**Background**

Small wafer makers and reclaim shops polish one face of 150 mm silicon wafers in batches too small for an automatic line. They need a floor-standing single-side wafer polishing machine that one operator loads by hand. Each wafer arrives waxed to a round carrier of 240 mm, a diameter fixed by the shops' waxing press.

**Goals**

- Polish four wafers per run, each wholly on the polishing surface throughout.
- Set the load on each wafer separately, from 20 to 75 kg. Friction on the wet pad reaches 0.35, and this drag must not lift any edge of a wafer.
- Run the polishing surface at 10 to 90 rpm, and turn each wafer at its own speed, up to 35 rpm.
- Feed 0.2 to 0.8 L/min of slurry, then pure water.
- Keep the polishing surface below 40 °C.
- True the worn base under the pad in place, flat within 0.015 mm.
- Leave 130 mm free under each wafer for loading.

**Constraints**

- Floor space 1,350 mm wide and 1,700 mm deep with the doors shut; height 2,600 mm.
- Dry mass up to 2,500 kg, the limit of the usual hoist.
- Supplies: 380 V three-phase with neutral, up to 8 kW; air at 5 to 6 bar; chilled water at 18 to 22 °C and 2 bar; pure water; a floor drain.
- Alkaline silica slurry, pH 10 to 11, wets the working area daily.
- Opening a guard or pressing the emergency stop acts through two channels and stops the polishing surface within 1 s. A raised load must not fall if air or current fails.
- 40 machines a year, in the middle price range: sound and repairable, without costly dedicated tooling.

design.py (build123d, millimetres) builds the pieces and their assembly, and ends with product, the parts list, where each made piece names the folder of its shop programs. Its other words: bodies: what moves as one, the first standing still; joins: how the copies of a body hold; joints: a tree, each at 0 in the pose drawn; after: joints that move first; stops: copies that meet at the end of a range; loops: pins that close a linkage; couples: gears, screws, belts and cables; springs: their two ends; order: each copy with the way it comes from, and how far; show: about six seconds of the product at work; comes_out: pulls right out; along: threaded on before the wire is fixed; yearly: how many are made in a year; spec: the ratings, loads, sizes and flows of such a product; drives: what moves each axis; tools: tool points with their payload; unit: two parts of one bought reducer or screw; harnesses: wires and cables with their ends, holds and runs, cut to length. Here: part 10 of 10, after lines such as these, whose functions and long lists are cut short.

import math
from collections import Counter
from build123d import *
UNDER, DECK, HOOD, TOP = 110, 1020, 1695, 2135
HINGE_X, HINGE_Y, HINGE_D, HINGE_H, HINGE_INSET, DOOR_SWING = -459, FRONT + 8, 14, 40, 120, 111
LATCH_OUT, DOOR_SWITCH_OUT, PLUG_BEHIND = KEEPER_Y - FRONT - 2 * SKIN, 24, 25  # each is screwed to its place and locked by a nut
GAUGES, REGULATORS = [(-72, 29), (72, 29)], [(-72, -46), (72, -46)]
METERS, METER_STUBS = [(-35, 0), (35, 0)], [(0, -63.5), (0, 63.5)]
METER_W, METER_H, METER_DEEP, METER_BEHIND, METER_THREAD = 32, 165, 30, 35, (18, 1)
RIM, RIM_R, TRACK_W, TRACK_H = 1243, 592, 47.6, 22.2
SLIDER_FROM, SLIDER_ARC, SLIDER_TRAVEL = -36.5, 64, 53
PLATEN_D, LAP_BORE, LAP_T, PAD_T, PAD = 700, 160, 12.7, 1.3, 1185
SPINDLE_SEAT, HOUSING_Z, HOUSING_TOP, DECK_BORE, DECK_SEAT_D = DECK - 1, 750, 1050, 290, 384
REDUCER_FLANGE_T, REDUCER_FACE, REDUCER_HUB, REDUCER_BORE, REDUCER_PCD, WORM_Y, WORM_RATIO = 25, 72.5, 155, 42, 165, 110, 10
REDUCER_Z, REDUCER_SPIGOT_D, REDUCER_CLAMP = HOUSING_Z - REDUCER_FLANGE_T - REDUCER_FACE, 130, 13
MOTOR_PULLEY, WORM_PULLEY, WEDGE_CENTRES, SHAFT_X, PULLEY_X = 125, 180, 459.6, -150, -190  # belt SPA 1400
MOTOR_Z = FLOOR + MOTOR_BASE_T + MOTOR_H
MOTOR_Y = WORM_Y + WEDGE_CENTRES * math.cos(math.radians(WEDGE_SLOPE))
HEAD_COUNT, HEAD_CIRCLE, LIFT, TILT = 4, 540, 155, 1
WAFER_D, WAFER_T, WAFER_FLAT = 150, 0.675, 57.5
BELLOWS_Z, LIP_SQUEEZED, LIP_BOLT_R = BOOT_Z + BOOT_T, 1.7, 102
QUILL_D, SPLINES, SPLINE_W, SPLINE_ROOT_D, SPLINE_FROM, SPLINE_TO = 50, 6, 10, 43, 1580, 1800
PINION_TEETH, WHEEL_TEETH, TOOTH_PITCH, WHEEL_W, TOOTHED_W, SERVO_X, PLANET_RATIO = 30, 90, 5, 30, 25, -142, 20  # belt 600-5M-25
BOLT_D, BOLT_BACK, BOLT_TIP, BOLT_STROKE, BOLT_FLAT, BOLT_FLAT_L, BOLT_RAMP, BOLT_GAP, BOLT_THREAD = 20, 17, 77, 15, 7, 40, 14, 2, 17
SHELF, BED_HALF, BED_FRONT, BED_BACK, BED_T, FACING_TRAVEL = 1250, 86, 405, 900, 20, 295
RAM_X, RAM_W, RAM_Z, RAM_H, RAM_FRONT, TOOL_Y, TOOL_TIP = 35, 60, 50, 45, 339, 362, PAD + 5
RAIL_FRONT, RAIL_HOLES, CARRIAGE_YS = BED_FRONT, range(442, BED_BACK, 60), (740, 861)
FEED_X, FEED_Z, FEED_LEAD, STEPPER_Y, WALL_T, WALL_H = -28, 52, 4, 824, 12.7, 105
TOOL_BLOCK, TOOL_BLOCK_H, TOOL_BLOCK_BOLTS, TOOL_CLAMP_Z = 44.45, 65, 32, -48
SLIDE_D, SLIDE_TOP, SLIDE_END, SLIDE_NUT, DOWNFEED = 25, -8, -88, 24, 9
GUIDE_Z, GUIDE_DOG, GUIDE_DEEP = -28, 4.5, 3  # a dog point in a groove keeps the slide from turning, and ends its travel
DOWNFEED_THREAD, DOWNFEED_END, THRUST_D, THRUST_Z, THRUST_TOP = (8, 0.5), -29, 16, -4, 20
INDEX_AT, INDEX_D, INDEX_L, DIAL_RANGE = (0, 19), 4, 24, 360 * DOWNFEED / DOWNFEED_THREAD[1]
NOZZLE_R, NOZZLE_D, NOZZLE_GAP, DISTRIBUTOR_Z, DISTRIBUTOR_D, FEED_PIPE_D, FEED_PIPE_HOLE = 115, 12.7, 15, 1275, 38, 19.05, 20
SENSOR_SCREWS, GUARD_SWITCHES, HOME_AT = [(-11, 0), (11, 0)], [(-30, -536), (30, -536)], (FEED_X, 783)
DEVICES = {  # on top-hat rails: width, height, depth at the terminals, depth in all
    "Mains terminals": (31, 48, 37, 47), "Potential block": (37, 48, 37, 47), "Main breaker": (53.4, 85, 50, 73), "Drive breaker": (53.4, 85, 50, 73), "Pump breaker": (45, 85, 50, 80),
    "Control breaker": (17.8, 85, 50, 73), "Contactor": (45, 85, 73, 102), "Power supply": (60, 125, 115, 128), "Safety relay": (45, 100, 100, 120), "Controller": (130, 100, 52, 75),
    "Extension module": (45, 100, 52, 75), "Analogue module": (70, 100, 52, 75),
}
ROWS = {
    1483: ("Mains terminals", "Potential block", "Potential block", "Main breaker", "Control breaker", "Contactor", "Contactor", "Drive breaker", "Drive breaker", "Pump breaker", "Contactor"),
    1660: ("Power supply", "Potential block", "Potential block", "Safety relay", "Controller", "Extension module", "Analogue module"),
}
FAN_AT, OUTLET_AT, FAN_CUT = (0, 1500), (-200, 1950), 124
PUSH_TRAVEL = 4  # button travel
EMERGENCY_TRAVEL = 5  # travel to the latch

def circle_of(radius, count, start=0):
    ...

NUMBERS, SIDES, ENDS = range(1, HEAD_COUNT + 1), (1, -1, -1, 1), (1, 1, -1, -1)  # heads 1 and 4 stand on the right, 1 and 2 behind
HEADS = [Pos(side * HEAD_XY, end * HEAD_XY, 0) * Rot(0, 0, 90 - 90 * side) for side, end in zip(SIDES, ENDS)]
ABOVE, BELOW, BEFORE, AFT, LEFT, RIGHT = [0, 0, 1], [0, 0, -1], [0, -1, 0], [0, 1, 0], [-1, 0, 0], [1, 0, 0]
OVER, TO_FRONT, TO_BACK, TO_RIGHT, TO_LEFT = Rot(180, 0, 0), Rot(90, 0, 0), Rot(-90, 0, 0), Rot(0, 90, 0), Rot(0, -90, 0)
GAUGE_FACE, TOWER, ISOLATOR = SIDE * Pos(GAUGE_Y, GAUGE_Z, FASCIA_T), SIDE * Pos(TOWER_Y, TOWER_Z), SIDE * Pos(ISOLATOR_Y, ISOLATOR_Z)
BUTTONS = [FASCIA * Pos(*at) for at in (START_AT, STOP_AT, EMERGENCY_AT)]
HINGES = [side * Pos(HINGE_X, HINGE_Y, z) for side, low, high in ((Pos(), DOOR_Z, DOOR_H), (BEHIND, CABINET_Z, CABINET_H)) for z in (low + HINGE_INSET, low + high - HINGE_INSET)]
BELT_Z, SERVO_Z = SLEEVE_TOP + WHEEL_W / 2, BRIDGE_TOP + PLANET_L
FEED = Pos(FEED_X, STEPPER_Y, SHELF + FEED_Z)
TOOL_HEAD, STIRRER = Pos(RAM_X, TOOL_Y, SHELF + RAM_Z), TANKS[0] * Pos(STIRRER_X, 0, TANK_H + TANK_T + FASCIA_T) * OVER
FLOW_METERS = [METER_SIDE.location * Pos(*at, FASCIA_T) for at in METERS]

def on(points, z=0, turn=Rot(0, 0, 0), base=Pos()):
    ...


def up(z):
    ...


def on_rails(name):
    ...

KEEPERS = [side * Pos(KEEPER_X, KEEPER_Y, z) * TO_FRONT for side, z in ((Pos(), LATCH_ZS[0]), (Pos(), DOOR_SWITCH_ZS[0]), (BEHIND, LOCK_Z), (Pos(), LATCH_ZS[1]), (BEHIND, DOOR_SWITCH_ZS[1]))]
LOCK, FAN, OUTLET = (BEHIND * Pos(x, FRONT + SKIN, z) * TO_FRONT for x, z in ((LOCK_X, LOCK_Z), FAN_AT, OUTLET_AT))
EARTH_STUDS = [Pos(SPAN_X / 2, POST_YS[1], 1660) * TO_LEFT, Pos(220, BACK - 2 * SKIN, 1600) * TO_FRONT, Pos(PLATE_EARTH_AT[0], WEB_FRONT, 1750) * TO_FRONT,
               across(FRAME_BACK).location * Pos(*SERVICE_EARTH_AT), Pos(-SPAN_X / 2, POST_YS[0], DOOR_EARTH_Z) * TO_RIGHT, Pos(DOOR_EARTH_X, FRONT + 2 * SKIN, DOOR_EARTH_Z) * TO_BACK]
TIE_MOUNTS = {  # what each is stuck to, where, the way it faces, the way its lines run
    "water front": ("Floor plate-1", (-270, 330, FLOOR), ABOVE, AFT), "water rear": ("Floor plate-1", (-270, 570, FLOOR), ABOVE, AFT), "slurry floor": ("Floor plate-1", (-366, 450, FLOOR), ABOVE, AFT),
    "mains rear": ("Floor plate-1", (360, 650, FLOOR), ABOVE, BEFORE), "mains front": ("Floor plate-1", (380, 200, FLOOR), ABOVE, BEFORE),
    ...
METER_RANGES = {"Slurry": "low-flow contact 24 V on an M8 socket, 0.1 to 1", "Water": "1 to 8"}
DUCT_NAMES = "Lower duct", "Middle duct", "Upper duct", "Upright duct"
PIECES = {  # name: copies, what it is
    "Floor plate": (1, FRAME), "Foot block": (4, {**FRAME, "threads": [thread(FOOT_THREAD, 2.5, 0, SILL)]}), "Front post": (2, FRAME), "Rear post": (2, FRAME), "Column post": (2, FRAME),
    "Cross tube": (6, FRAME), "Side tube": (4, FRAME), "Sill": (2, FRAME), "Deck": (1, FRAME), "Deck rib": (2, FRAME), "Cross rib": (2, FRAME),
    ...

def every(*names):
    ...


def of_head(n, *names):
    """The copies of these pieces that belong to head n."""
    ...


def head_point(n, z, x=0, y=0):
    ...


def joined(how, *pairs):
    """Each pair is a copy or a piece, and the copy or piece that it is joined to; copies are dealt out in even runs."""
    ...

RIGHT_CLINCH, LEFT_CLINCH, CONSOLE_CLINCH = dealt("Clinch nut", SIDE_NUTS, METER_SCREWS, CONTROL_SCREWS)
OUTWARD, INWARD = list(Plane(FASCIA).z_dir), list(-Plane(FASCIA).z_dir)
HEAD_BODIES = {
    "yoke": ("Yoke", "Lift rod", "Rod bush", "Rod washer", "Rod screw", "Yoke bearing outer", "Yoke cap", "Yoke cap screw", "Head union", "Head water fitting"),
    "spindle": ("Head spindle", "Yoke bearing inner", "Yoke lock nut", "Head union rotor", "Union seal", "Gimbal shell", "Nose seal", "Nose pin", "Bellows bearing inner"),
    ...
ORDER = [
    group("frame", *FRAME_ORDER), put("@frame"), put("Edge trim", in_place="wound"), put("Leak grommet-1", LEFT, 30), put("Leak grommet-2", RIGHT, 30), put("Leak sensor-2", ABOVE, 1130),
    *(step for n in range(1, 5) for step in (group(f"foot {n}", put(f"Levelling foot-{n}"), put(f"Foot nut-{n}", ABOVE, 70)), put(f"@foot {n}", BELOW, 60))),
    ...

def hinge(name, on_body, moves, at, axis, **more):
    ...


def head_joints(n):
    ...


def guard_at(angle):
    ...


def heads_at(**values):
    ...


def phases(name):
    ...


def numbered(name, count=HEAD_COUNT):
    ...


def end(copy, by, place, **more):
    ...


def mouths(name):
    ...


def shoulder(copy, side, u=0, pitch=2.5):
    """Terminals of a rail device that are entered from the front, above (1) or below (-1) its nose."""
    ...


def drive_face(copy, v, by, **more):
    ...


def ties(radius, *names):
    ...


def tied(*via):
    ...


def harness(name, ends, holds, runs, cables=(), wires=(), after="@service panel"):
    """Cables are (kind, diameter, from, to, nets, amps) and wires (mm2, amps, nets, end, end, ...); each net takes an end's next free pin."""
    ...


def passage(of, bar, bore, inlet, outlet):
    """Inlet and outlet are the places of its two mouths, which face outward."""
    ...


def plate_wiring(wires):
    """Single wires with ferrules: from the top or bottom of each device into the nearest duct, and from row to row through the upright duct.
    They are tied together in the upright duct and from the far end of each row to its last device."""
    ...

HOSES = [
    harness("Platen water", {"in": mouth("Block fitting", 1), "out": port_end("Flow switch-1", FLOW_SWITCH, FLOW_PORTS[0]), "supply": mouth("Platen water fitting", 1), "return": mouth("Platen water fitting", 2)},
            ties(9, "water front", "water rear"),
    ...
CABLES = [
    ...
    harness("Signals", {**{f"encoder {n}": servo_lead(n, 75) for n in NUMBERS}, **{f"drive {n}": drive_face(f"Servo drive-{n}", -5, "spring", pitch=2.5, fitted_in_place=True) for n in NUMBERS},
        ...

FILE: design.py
            [*(("4x0.25 screened cable", 5.5, f"drive {n}", f"encoder {n}", numbered(f"encoder {n} line"), 0.1) for n in NUMBERS),
             ("4x0.25 cable", 4.5, "controller", "inputs", numbered("raised"), 0.01),
             *(("4x0.25 cable", 4.5, "relay", f"guard {n}", ["24V", "0V", *numbered(f"guard {n} channel", 2)], 0.1) for n in (1, 2)),
             *(("2x0.25 cable", 4, "controller", name, ["24V", name], 0.01) for name in ("start", "stop")), ("4x0.25 cable", 4.5, "relay", "emergency", numbered("emergency"), 0.1),
             ("4x0.25 cable", 4.5, "module", "tower", ["0V", *numbered("lamp", 3)], 0.15), ("4x0.25 screened cable", 5.5, "controller", "screen", ["24V", "0V", *numbered("RS485", 2)], 0.5),
             ("12x0.25 cable", 7.4, "module", "valves", ["air 24V", "valve 24V", "0V", *numbered("raise"), *numbered("lower"), "unlatch"], 0.6),
             ("8x0.25 screened cable", 6.8, "analogue", "valves", numbered("set") + numbered("actual"), 0.02)]),
    harness("Facing unit", {"motor": end("Feed motor-1", "lead", FEED * Pos(-28.5, 60, 0) * TO_LEFT), "home": end("Home switch-1", "lead", Pos(HOME_AT[0] - 18, HOME_AT[1], SHELF + BED_T + 5) * TO_LEFT),
                            "drive": drive_face("Stepper drive-1", -20, "spring", pitch=5), "controller": shoulder("Controller-1", -1, 40)}, {**ties(4, "shelf"), "fork": {"at": [-230, 840, 1500], "along": ABOVE}},
            [["motor", 185, [-135, 850, 1275], "shelf"], ["home", 165, [-115, 778, 1278], "shelf"], tied("shelf", 295, [-250, 830, 1310], "fork"), ["fork", 470, "drive"], ["fork", 320, [-80, 780, 1620], "controller"]],
            [("4x0.5 cable", 5.6, "drive", "motor", numbered("stepper coil"), 3), ("3x0.14 cable", 3.2, "controller", "home", ["24V", "0V", "home"], 0.02)]),
    harness("Cabinet door", {"fan": end("Cabinet fan-1", "lead", FAN * Pos(-FAN_CUT / 2, 40, -30) * TO_LEFT), "supply": shoulder("Power supply-1", 1),
                             "door stud": end("Earth stud-2", "ring M6", EARTH_STUDS[1] * up(4) * TO_RIGHT, row=BEFORE), "frame stud": end("Earth stud-1", "ring M6", EARTH_STUDS[0] * up(4) * TO_LEFT, row=LEFT),
                             "earth": shoulder("Potential block-1", 1)}, ties(3.5, "door post", "door"),
            [["supply", 350, [280, 860, 1690], "door post"], ["frame stud", 95, "door post"], ["earth", 470, [200, 830, 1540], [340, 860, 1620], "door post"],
             {"via": ["door post", 330, [370, 890, 1410], "door"], "cover": "spiral"}, ["door", 280, "fan"], ["door", 140, "door stud"]],
            [("2x0.25 cable", 4, "supply", "fan", ["air 24V", "0V"], 0.2)], [(4, 0, ["PE"], "earth", "frame stud", "door stud")], after="@cabinet door"),
    harness("Cabinet switch", {"switch": end("Door switch-2", "lead", KEEPERS[4] * up(-PLUG_BEHIND) * OVER), "relay": shoulder("Safety relay-1", -1, 14)}, ties(2.5, "cabinet switch"),
            [["switch", 200, [-355, 842, 1480], [-295, 835, 1505], "cabinet switch", 430, [-150, 815, 1645], "relay"]],
            [("4x0.25 cable", 4.5, "relay", "switch", ["24V", "0V", *numbered("cabinet door", 2)], 0.1)]),
    *(harness(f"Drive bus {n}", {"a": drive_face(f"Servo drive-{n}", -35 - 20 * (n % 2), "RJ45"), "b": drive_face(f"Servo drive-{n + 1}", -35 - 20 * (n % 2), "RJ45")}, {}, [["a", 125, "b"]],
              [("Cat6", 4.5, "a", "b", [], 0)]) for n in NUMBERS[:-1]),
    harness("Controller bus", {"a": end("Controller-1", "RJ45", on_rails("Controller")[0] * Pos(-40, 0, DEVICES["Controller"][3] + 2)), "b": drive_face("Servo drive-1", -35, "RJ45")}, {},
            [["a", 330, [30, 860, 1770], "b"]], [("Cat6", 4.5, "a", "b", [], 0)]),
    plate_wiring([
        (4, 16, phases("switched"), "Mains terminals-1 top", "Main breaker-1 top"), (4, 5, ["N"], "Mains terminals-1 top", "Potential block-2 top"), (4, 0, ["PE"], "Mains terminals-1 top", "Potential block-1 top"),
        (4, 15, phases("fused"), "Main breaker-1 bottom", "Contactor-1 bottom"), (4, 15, phases("link"), "Contactor-1 top", "Contactor-2 top"),
        (4, 15, phases("safe"), "Contactor-2 bottom", "Drive breaker-1 bottom"), (4, 6, phases("safe"), "Drive breaker-1 bottom", "Drive breaker-2 bottom", "Pump breaker-1 bottom"),
        (2.5, 9.5, phases("inverter"), "Drive breaker-1 top", "Inverter-1 bottom"), (1.5, 0.3, phases("pump feed"), "Pump breaker-1 top", "Contactor-3 top"),
        *((1.5, 2.8, [phases("servo")[n % 3]], "Drive breaker-2 top", f"Servo drive-{n} bottom") for n in NUMBERS),
        (1.5, 5.6, ["N"], "Potential block-2 top", *(f"Servo drive-{n} bottom" for n in NUMBERS)),
        (2.5, 0, ["PE"], "Potential block-1 bottom", "Power supply-1 bottom", "Inverter-1 bottom", *(f"Servo drive-{n} bottom" for n in NUMBERS)), (1.5, 0, ["PE"], "Potential block-1 bottom", "Contactor-3 bottom"),
        (4, 1.2, ["fused L1"], "Main breaker-1 bottom", "Control breaker-1 bottom"), (1.5, 1.2, ["control L1"], "Control breaker-1 top", "Power supply-1 bottom"),
        (1.5, 1.2, ["N"], "Potential block-2 top", "Power supply-1 bottom"), (1.5, 1.6, ["24V"], "Power supply-1 top", "Potential block-3 top"), (1.5, 7, ["0V"], "Power supply-1 top", "Potential block-4 top"),
        (1, 3.6, ["relay 24V"], "Power supply-1 top", "Safety relay-1 top"), (1.5, 0, ["PE"], "Potential block-1 top", "Potential block-4 bottom"),
        *((1, amps, [net], f"Potential block-{k} bottom", *(f"{name}-1 bottom" for name in ("Safety relay", "Controller", "Extension module", "Analogue module"))) for net, k, amps in (("24V", 3, 1.6), ("0V", 4, 5.2))),
        (1, 2, ["load 24V", "air 24V"], "Power supply-1 top", "Extension module-1 top"),
        *((0.75, 0.2, [f"coil {k}"], source, f"Contactor-{k} top") for k, source in ((1, "Safety relay-1 bottom"), (2, "Safety relay-1 bottom"), (3, "Extension module-1 bottom"))),
        (0.75, 0.6, ["0V"], "Potential block-4 bottom", *(f"Contactor-{k} top" for k in (1, 2, 3))),
        (0.5, 0.01, ["mirror 1"], "Safety relay-1 bottom", "Contactor-1 top"), (0.5, 0.01, ["mirror 2"], "Contactor-1 top", "Contactor-2 top"), (0.5, 0.01, ["mirror 3"], "Contactor-2 top", "Safety relay-1 bottom"),
        (0.5, 0.01, ["reset", "guards shut"], "Controller-1 top", "Safety relay-1 top"), (0.5, 0.02, ["run", "speed", "common"], "Controller-1 top", "Inverter-1 bottom"),
        (1, 2, ["safe 24V"], "Safety relay-1 top", "Stepper drive-1 bottom"), (1, 2, ["0V"], "Potential block-4 top", "Stepper drive-1 bottom"),
        (0.5, 0.02, ["step", "direction"], "Controller-1 top", "Stepper drive-1 bottom"), (1, 1, ["valve 24V"], "Safety relay-1 bottom", "Extension module-1 bottom"),
    ]),
]

product = {
    "name": "Four-head single-side wafer polishing machine",
    "yearly": 40,
    "pieces": {name: entry if "bought" in entry else {"folder": name.lower().replace(" ", "_"), **entry} for name, (count, entry) in PIECES.items()},
    "bodies": {
        "frame": ["Deck-1"],
        "platen": every("Main spindle", "Upper bearing cone", "Lower bearing cone", "Spindle lock nut", "Spindle key", "Worm wheel", "Platen union rotor", "Water pipe", "Pipe collar", "Table", "Flange seal",
                        "Table sealing ring", "Table screw", "Table seal", "Cover seal", "Table cover", "Table cover screw", "Lap dowel", "Lap plate", "Lap screw", "Lap plug", "Lap centre", "Polishing pad", "Slinger", "Slinger screw"),
        "worm": every("Worm shaft", "Worm pulley"),
        "main rotor": every("Main motor shaft", "Motor pulley"),
        **{f"{body} {n}": of_head(n, *names) for n in NUMBERS for body, names in HEAD_BODIES.items()},
        "facing ram": every("Facing ram", "Facing carriage", "Ram screw", "Nut bracket", "Nut bracket screw", "Feed nut", "Feed nut screw", "Tool block", "Tool block screw", "Guide screw", "Dial washer", "Index pin"),
        "tool slide": every("Tool slide", "Facing tool", "Tool screw"),
        "tool dial": every("Downfeed screw", "Downfeed dial", "Dial screw"),
        "tool clamp": ["Tool clamp screw-1"],
        "stirrer": every("Stirrer motor shaft", "Stirrer rod", "Stirrer set screw", "Stirrer paddle"),
        **{f"{name.lower()} knob": [f"{name} meter knob-1"] for name in METER_RANGES},
        "feed screw": ["Feed screw-1"],
        "right guard door": ["Guard door-1", "Door grip-1", "Switch tag-1"],
        "left guard door": ["Guard door-2", "Door grip-2", "Switch tag-2"],
        "front door": ["Front door-1", "Hinge cap half-1", "Hinge cap half-2", "Switch tag-3", "Earth stud-6", "Earth nut-6", *every("Door stiffener")[:2]],
        "cabinet door": ["Cabinet door-1", "Hinge cap half-3", "Hinge cap half-4", "Switch tag-4", "Earth stud-2", "Earth nut-2", every("Tie mount")[-1], *every("Door stiffener")[2:4],
                         *every("Cabinet fan", "Cabinet outlet", "Lock housing", "Lock nut")],
        "cabinet lock": ["Lock cam-1"],
        "isolator": ["Isolator handle-1"],
        "start": ["Start button-1"], "stop": ["Stop button-1"], "emergency stop": ["Emergency stop head-1"],
        **{f"{body} {n}": [f"{name}-{n}"] for n in (1, 2) for body, name in (("air knob", "Regulator knob"), ("pointer", "Gauge pointer"))},
    },
    "joins": [
        *joined("weld",  # MAG on the frame, TIG on the skin, basin and slurry pipes, spots on the doors' stiffeners, hot gas on the tanks and their lids
                *((name, "Deck") for name in ("Front post", "Rear post", "Column post", "Deck rib", "Cross rib", "Web", "Cross tube-3", "Cross tube-4", "Cross tube-5", "Side tube-3", "Side tube-4", "Right skin", "Left skin", "Bay panel")),
                *((name, "Floor plate") for name in ("Front post", "Rear post", "Cross tube-1", "Cross tube-2", "Side tube-1", "Side tube-2")),
                *zip(every("Foot block"), every("Front post", "Rear post")), *zip(every("Side tube"), every("Front post") * 2), *zip(every("Side tube"), every("Rear post") * 2),
                *((post, f"Cross tube-{k}") for post, tubes in (("Front post", (1, 3)), ("Rear post", (2, 4)), ("Column post", (5, 6))) for k in tubes),
                ("Sill-1", "Cross tube-1"), ("Sill-2", "Cross tube-2"), ("Web", "Head plate"), ("Web", "Shelf"), ("Shelf rib", "Shelf"), ("Shelf rib", "Deck"), ("Web", "Beam tie-1"), ("Web", "Beam tie-2"), ("Web", "Cross tube-6"), ("Web", "Bay panel"),
                ("Beam tie", "Head plate"), ("Right skin", "Head plate"), ("Left skin", "Head plate"), ("Right skin", "Side tube-2"), ("Left skin", "Side tube-1"),
                ("Hood cheek", "Head plate"), ("Hood cheek-1", "Left skin"), ("Hood cheek-2", "Right skin"), ("Jack block", "Floor plate"),
                ("Right skin", "Column post-2"), ("Left skin", "Column post-1"), ("Eaves rail-1", "Left skin"), ("Eaves rail-2", "Right skin"),
                ("Console cheek", "Hood cheek"), ("Console cheek", "Console"), ("Console", "Head plate"),
                *zip(every("Hinge pin half"), ["Left skin"] * 2 + ["Right skin"] * 2), *zip(every("Hinge cap half"), ["Front door"] * 2 + ["Cabinet door"] * 2),
                *((name, "Basin dish") for name in ("Basin wall", "Basin collar", "Basin fall", "Basin hoop", "Basin spacer", "Drain spigot")), ("Basin flange", "Basin wall"),
                *(("Splash wall", host) for host in ("Web-1", "Column post-1", "Deck")), ("Gland plate", "Web-1"), ("Waste inlet", "Waste lid"), ("Tank stop", "Drip tray"),
                ("Web", "Cabinet floor"), ("Web", "Cabinet bar-1"), ("Web", "Cabinet bar-2"), *zip(every("Door keeper"), ("Front post-2", "Front post-2", "Column post-1", "Front post-2", "Column post-1")),
                *zip(every("Earth stud"), ("Column post-2", "Cabinet door", "Beam tie-1", "Service panel", "Front post-1", "Front door")), ("Plate earth stud", "Control plate"),
                *zip(every("Door stiffener"), ["Front door"] * 2 + ["Cabinet door"] * 2 + ["Rear panel"]), ("Belt guard band", "Belt guard face"), ("Slurry pipe flange", "Slurry pipe"), ("Nozzle", "Distributor"), *zip(every("Tank end"), ["Tank trough"] * 2 + ["Waste trough"] * 2),
                ("Overflow pipe", "Drain sieve"), ("Tank outlet", "Waste trough"), ("Waste outlet", "Service panel"), ("Exhaust flange", "Exhaust pipe"), ("Exhaust sieve", "Exhaust pipe"), ("Stirrer paddle", "Stirrer rod"), ("Pipe collar", "Water pipe"),
                *zip(every("Lid cleat"), ["Tank lid"] * 2 + ["Waste lid"] * 2)),
        *joined("press", ("Upper bearing cup", "Spindle housing"), ("Lower bearing cup", "Spindle housing"), ("Upper bearing cone", "Main spindle"), ("Lower bearing cone", "Main spindle"),
                ("Upper lip seal", "Seal cap"), ("Lower lip seal", "Reducer flange"),
                ("Pipe collar", "Table"), ("Lap dowel", "Table cover"), ("Lap plug", "Lap plate"), ("Guide bush", "Drive sleeve"), ("Sleeve bearing outer", "Head housing"), ("Sleeve bearing inner", "Drive sleeve"),
                ("Yoke bearing inner", "Head spindle"), ("Bellows bearing outer", "Bellows flange"), ("Bellows bearing inner", "Head spindle"),
                ("Drive pin", "Hub"), ("Bayonet pin", "Pressure plate"), ("Feed bush", "Facing front wall"), ("Facing stop pin", "Facing bed"),
                ("Drain hose", "Drain spigot"), ("Drain hose", "Waste inlet"), ("Waste hose", "Tank outlet"), ("Waste hose", "Waste outlet"),  # they are only pushed on, and their clips squeeze them
                ("Index pin", "Facing ram"), *((nut, sheet) for nuts, sheet in ((RIGHT_CLINCH, "Right skin"), (LEFT_CLINCH, "Left skin"), (CONSOLE_CLINCH, "Console")) for nut in nuts)),
        *joined("snap", *zip(every("Duct lid"), DUCT_NAMES)),
        *joined("clamp",  # fan, outlet and the devices on the rails hold by their own spring clips
                ("Worm pulley", "Worm shaft"), ("Motor pulley", "Main motor shaft"), ("Servo pulley", "Planetary output"), ("Planetary input", "Servo shaft"), ("Head union rotor", "Head spindle"),
                ("Screen clamp", "Touch panel"), ("Pressure gauge", "Gauge plate"), ("Band clamp", "Bellows"), *zip(every("Drain clip"), ("Drain hose", "Drain hose", "Waste hose", "Waste hose")),
                *zip(every("Reed switch"), every("Lift cylinder")[::2]),
                ("Cabinet fan", "Cabinet door"), ("Cabinet outlet", "Cabinet door"),
                *((copy, f"Top hat rail-{list(ROWS).index(round(place.position.Z)) + 1}") for name in DEVICES for copy, place in zip(every(name), on_rails(name)))),
        *joined("glue",  # the pad, the cushions and the strips are self-adhesive; wafers are waxed on; the fixed panes are bedded in silicone
                ("Polishing pad", "Lap plate"), *zip(every("Tie mount"), (host for host, *_ in TIE_MOUNTS.values())), ("Touch glass", "Touch panel"),
                ("Ram wiper", "Facing front wall"), *zip(every("Edge trim"), ("Web-1", "Web-2", "Web-2")), ("Leak sensor-2", "Deck"), *zip(every("Switch tag"), every("Guard door", "Front door", "Cabinet door")),
                ("Guard pane", "Guard track-1"), ("Wafer", "Carrier"), ("Cushion ring", "Pressure plate"), ("Door grip", "Guard door"), ("Front seal strip", "Front post"),
                *zip(every("Cabinet seal strip"), every("Column post")[::-1]), *zip(every("Cross seal strip"), (f"Cross tube-{k}" for k in (1, 3, 5, 6)))),
        *joined("rests", ("Drip tray", "Floor plate"), ("Tank trough", "Drip tray"), ("Waste trough", "Drip tray"), ("Tank lid", "Tank trough"), ("Waste lid", "Waste trough"), ("Filler cap", "Tank lid"),
                ("Drain sieve", "Drain spigot"), ("Drive ring", "Water cover"), ("Lap centre", "Table cover"), ("Leak sensor-1", "Drip tray")),
    ],
    "joints": [
        hinge("platen", "frame", "platen", (0, 0, HOUSING_TOP), ABOVE),
        hinge("worm", "frame", "worm", (SHAFT_X, WORM_Y, REDUCER_Z), RIGHT),
        hinge("main rotor", "frame", "main rotor", (SHAFT_X, MOTOR_Y, MOTOR_Z), RIGHT),
        *(joint for n in NUMBERS for joint in head_joints(n)),
        {"name": "facing", "type": "slide", "on": "frame", "moves": "facing ram", "at": [RAM_X, CARRIAGE_YS[0], SHELF + RAM_Z], "axis": BEFORE, "range": [0, FACING_TRAVEL], "after": heads_at(lift=LIFT)},
        hinge("feed screw", "frame", "feed screw", FEED.position, AFT),
        {"name": "tool clamp", "type": "screw", "on": "facing ram", "moves": "tool clamp", "at": list((TOOL_HEAD * Pos(TOOL_BLOCK / 2, 0, TOOL_CLAMP_Z)).position), "axis": RIGHT, "pitch": 1, "range": [0, 3600], "comes_out": True},
        hinge("tool dial", "facing ram", "tool dial", (TOOL_HEAD * up(RAM_H)).position, ABOVE, range=[0, DIAL_RANGE], after={"tool clamp": 180}, holds_by=["Dial washer-1", "Downfeed dial-1"]),
        {"name": "downfeed", "type": "slide", "on": "facing ram", "moves": "tool slide", "at": list((TOOL_HEAD * up(GUIDE_Z)).position), "axis": BELOW, "range": [0, DOWNFEED]},
        hinge("stirrer", "frame", "stirrer", STIRRER.position, ABOVE),
        *(hinge(f"{name.lower()} knob", "frame", f"{name.lower()} knob", (place * Pos(*METER_STUBS[0], METER_DEEP)).position, LEFT, holds_by=[f"{name} meter-1", f"{name} meter knob-1"])
          for name, place in zip(METER_RANGES, FLOW_METERS)),
        hinge("right guard door", "frame", "right guard door", (0, 0, RIM), BELOW, range=[0, SLIDER_TRAVEL], lifts_off=True),
        hinge("left guard door", "frame", "left guard door", (0, 0, RIM), ABOVE, range=[0, SLIDER_TRAVEL], lifts_off=True),
        hinge("front door", "frame", "front door", HINGES[0].position, BELOW, range=[0, DOOR_SWING], lifts_off=True),
        hinge("cabinet door", "frame", "cabinet door", HINGES[2].position, BELOW, range=[0, DOOR_SWING], lifts_off=True, after={"cabinet lock": 90}),
        hinge("cabinet lock", "cabinet door", "cabinet lock", LOCK.position, AFT, range=[0, 90], holds_by=["Lock housing-1", "Lock cam-1"]),
        hinge("isolator", "frame", "isolator", ISOLATOR.position, LEFT, range=[0, 90], holds_by=["Isolator dial-1", "Isolator handle-1"]),
        *({"name": name, "type": "slide", "on": "frame", "moves": name, "at": list(place.position), "axis": INWARD, "range": [0, travel]}
          for name, place, travel in zip(("start", "stop", "emergency stop"), BUTTONS, (PUSH_TRAVEL, PUSH_TRAVEL, EMERGENCY_TRAVEL))),
        *(hinge(f"air knob {n}", "frame", f"air knob {n}", place.position, LEFT, holds_by=[f"Air regulator-{n}", f"Regulator knob-{n}"]) for n, place in enumerate(on(REGULATORS, base=GAUGE_FACE), 1)),
        *(hinge(f"pointer {n}", "frame", f"pointer {n}", place.position, LEFT, range=[-135, 135], holds_by="load") for n, place in enumerate(on(GAUGES, base=GAUGE_FACE), 1)),
    ],
    "stops": [
        *({"joint": f"head {n} lift", "at": LIFT, "between": [f"Lift rod-{2 * n}", f"Lift cylinder-{2 * n}"]} for n in NUMBERS),
        *({"joint": f"head {n} latch", "at": at, "between": [f"Latch rod-{n}", f"Latch cylinder-{n}"]} for n in NUMBERS for at in (0, BOLT_STROKE)),
        {"joint": "facing", "at": 0, "between": ["Feed nut screw-1", "Facing motor wall-1"]},
        {"joint": "facing", "at": FACING_TRAVEL, "between": ["Nut bracket-1", "Facing stop pin-1"]},
        {"joint": "tool clamp", "at": 0, "between": ["Tool clamp screw-1", "Tool slide-1"]},
        *({"joint": "downfeed", "at": at, "between": ["Tool slide-1", "Guide screw-1"]} for at in (0, DOWNFEED)),
        *({"joint": f"{side} guard door", "at": at, "between": [f"Guard door-{n}", "Guard track-1"]} for n, side in ((1, "right"), (2, "left")) for at in (0, SLIDER_TRAVEL)),
        {"joint": "front door", "at": 0, "between": ["Front door-1", "Front seal strip-2"]},
        {"joint": "front door", "at": DOOR_SWING, "between": ["Front door-1", "Left skin-1"]},
        {"joint": "cabinet door", "at": 0, "between": ["Cabinet door-1", "Cabinet seal strip-2"]},
        {"joint": "cabinet door", "at": DOOR_SWING, "between": ["Cabinet door-1", "Right skin-1"]},
    ],
    # A tooth of the spline nut runs in its groove in the spindle
    "loops": [{"between": [f"spindle {n}", f"sleeve {n}"], "type": "slot", "at": head_point(n, BELT_Z, 0, QUILL_D / 2 - 1.5), "axis": list(Plane(HEADS[n - 1]).y_dir), "along": ABOVE} for n in NUMBERS],
    "couples": [
        {"follows": "worm", "drive": "platen", "ratio": WORM_RATIO, "between": ["Worm shaft-1", "Worm wheel-1"], "unit": True},
        {"follows": "main rotor", "drive": "worm", "between": ["Motor pulley-1", "Worm pulley-1"], "belt": "Wedge belt-1"},
        *({"follows": f"head {n} pinion", "drive": f"head {n} sleeve", "between": [f"Servo pulley-{n}", f"Head pulley-{n}"], "belt": f"Toothed belt-{n}"} for n in NUMBERS),
        *({"follows": f"head {n} servo", "drive": f"head {n} pinion", "ratio": PLANET_RATIO, "between": [f"Planetary input-{n}", f"Planetary output-{n}"], "unit": True} for n in NUMBERS),
        {"follows": "feed screw", "drive": "facing", "ratio": 360 / FEED_LEAD, "between": ["Feed screw-1", "Feed nut-1"], "unit": True},
        {"follows": "downfeed", "drive": "tool dial", "ratio": DOWNFEED_THREAD[1] / 360, "between": ["Tool slide-1", "Downfeed screw-1"]},
    ],
    "springs": [{"copy": f"Bellows-{n}", "from": [f"boot {n}", head_point(n, BELLOWS_Z)], "to": ["frame", head_point(n, HOOD)]} for n in NUMBERS],
    "drives": [
        {"joint": "platen", "by": ["Main motor-1", "Main motor shaft-1"], "rated": 320, "peak": 480, "speed": 600, "brake": True},  # 26.5 N m x 14.4 x 0.84
        *({"joint": f"head {n} lift", "by": of_head(n, "Lift cylinder", "Lift rod")[::2], "rated": 1005, "peak": 1508, "speed": 50, "brake": False} for n in NUMBERS),  # with its twin, at 4 and 6 bar
        *({"joint": f"head {n} latch", "by": [f"Latch cylinder-{n}", f"Latch rod-{n}"], "rated": 85, "peak": 138, "speed": 100, "brake": False} for n in NUMBERS),  # at the same pressures, less the spring
        *({"joint": f"head {n} turn", "by": [f"Servo motor-{n}", f"Servo shaft-{n}"], "rated": 69, "peak": 150, "speed": 240, "brake": False} for n in NUMBERS),  # 1.27 N m x 60 x 0.91
        {"joint": "facing", "by": ["Feed motor-1", "Feed screw-1"], "rated": 500, "peak": 1000, "speed": 10, "brake": False},
        {"joint": "stirrer", "by": ["Stirrer motor-1", "Stirrer motor shaft-1"], "rated": 0.9, "peak": 2.7, "speed": 1200, "brake": False},
    ],
    "tools": [
        {"on": "Lap plate-1", "at": [0, 0, PAD], "payload_kg": 340},
        *({"on": f"Pressure plate-{n}", "at": head_point(n, PAD), "payload_kg": 5} for n in NUMBERS),
        {"on": "Facing tool-1", "at": [RAM_X, TOOL_Y, TOOL_TIP], "payload_kg": 1},
    ],
    "harnesses": HOSES + CABLES,
    "order": ORDER,
    "show": [
        {"move": {**guard_at(SLIDER_TRAVEL), **heads_at(latch=BOLT_STROKE)}, "seconds": 0.6},
        {"move": {"platen": 1080, "stirrer": 2160, **heads_at(turn=540, boot=-540)}, "seconds": 2.2, "steady": True},
        {"move": heads_at(lift=LIFT), "seconds": 1},
        {"move": {"facing": FACING_TRAVEL, **heads_at(latch=0)}, "seconds": 0.6},
        {"move": guard_at(0), "seconds": 0.5},
        {"move": {"tool clamp": 180}, "seconds": 0.2},
        {"move": {"tool dial": DIAL_RANGE / 2}, "seconds": 0.4},
        {"move": {"tool clamp": 0}, "seconds": 0.2},
        {"move": guard_at(SLIDER_TRAVEL), "seconds": 0.5},
        {"move": {"platen": 1620, "facing": 0}, "seconds": 1.2, "steady": True},
    ],
    "spec": {
        "size": [1200, 1500, 2300], "grams": 2000000,
        "volts": 380, "watts": 6560, "wafer": WAFER_D, "rpm": 100, "bar": 6, "range_c": [18, 40],
        "flows": [
            passage("water", 2, 3, *mouths("Platen water fitting")),
            *(passage("water", 2, 3, *mouths("Head water fitting")[3 * n - 2:3 * n]) for n in NUMBERS),
            *(passage("slurry", 1, 3, mouths("Slurry elbow")[0], Pos(*at, PAD + NOZZLE_GAP) * OVER) for at in circle_of(NOZZLE_R, HEAD_COUNT)),
        ],
        "meets": ["colloidal silica slurry pH 11", "DI water"],
        "wetted": every("Polishing pad", "Carrier", "Pressure plate", "Basin dish", "Basin fall", "Basin wall", "Slinger", "Slurry pipe", "Distributor", "Nozzle", "Tank trough", "Stirrer rod", "Stirrer paddle", "Drain sieve"),
        "mates": [["Wafer-1", "wafer 150"], *([block, "G1/2"] for block in every("Port block"))],
        "loads": [{"joint": "platen", "newton_metres": 320}, {"on": "Lap plate-1", "newtons": 3340, "way": BELOW, "at": [0, 0, PAD]}],
    },
}
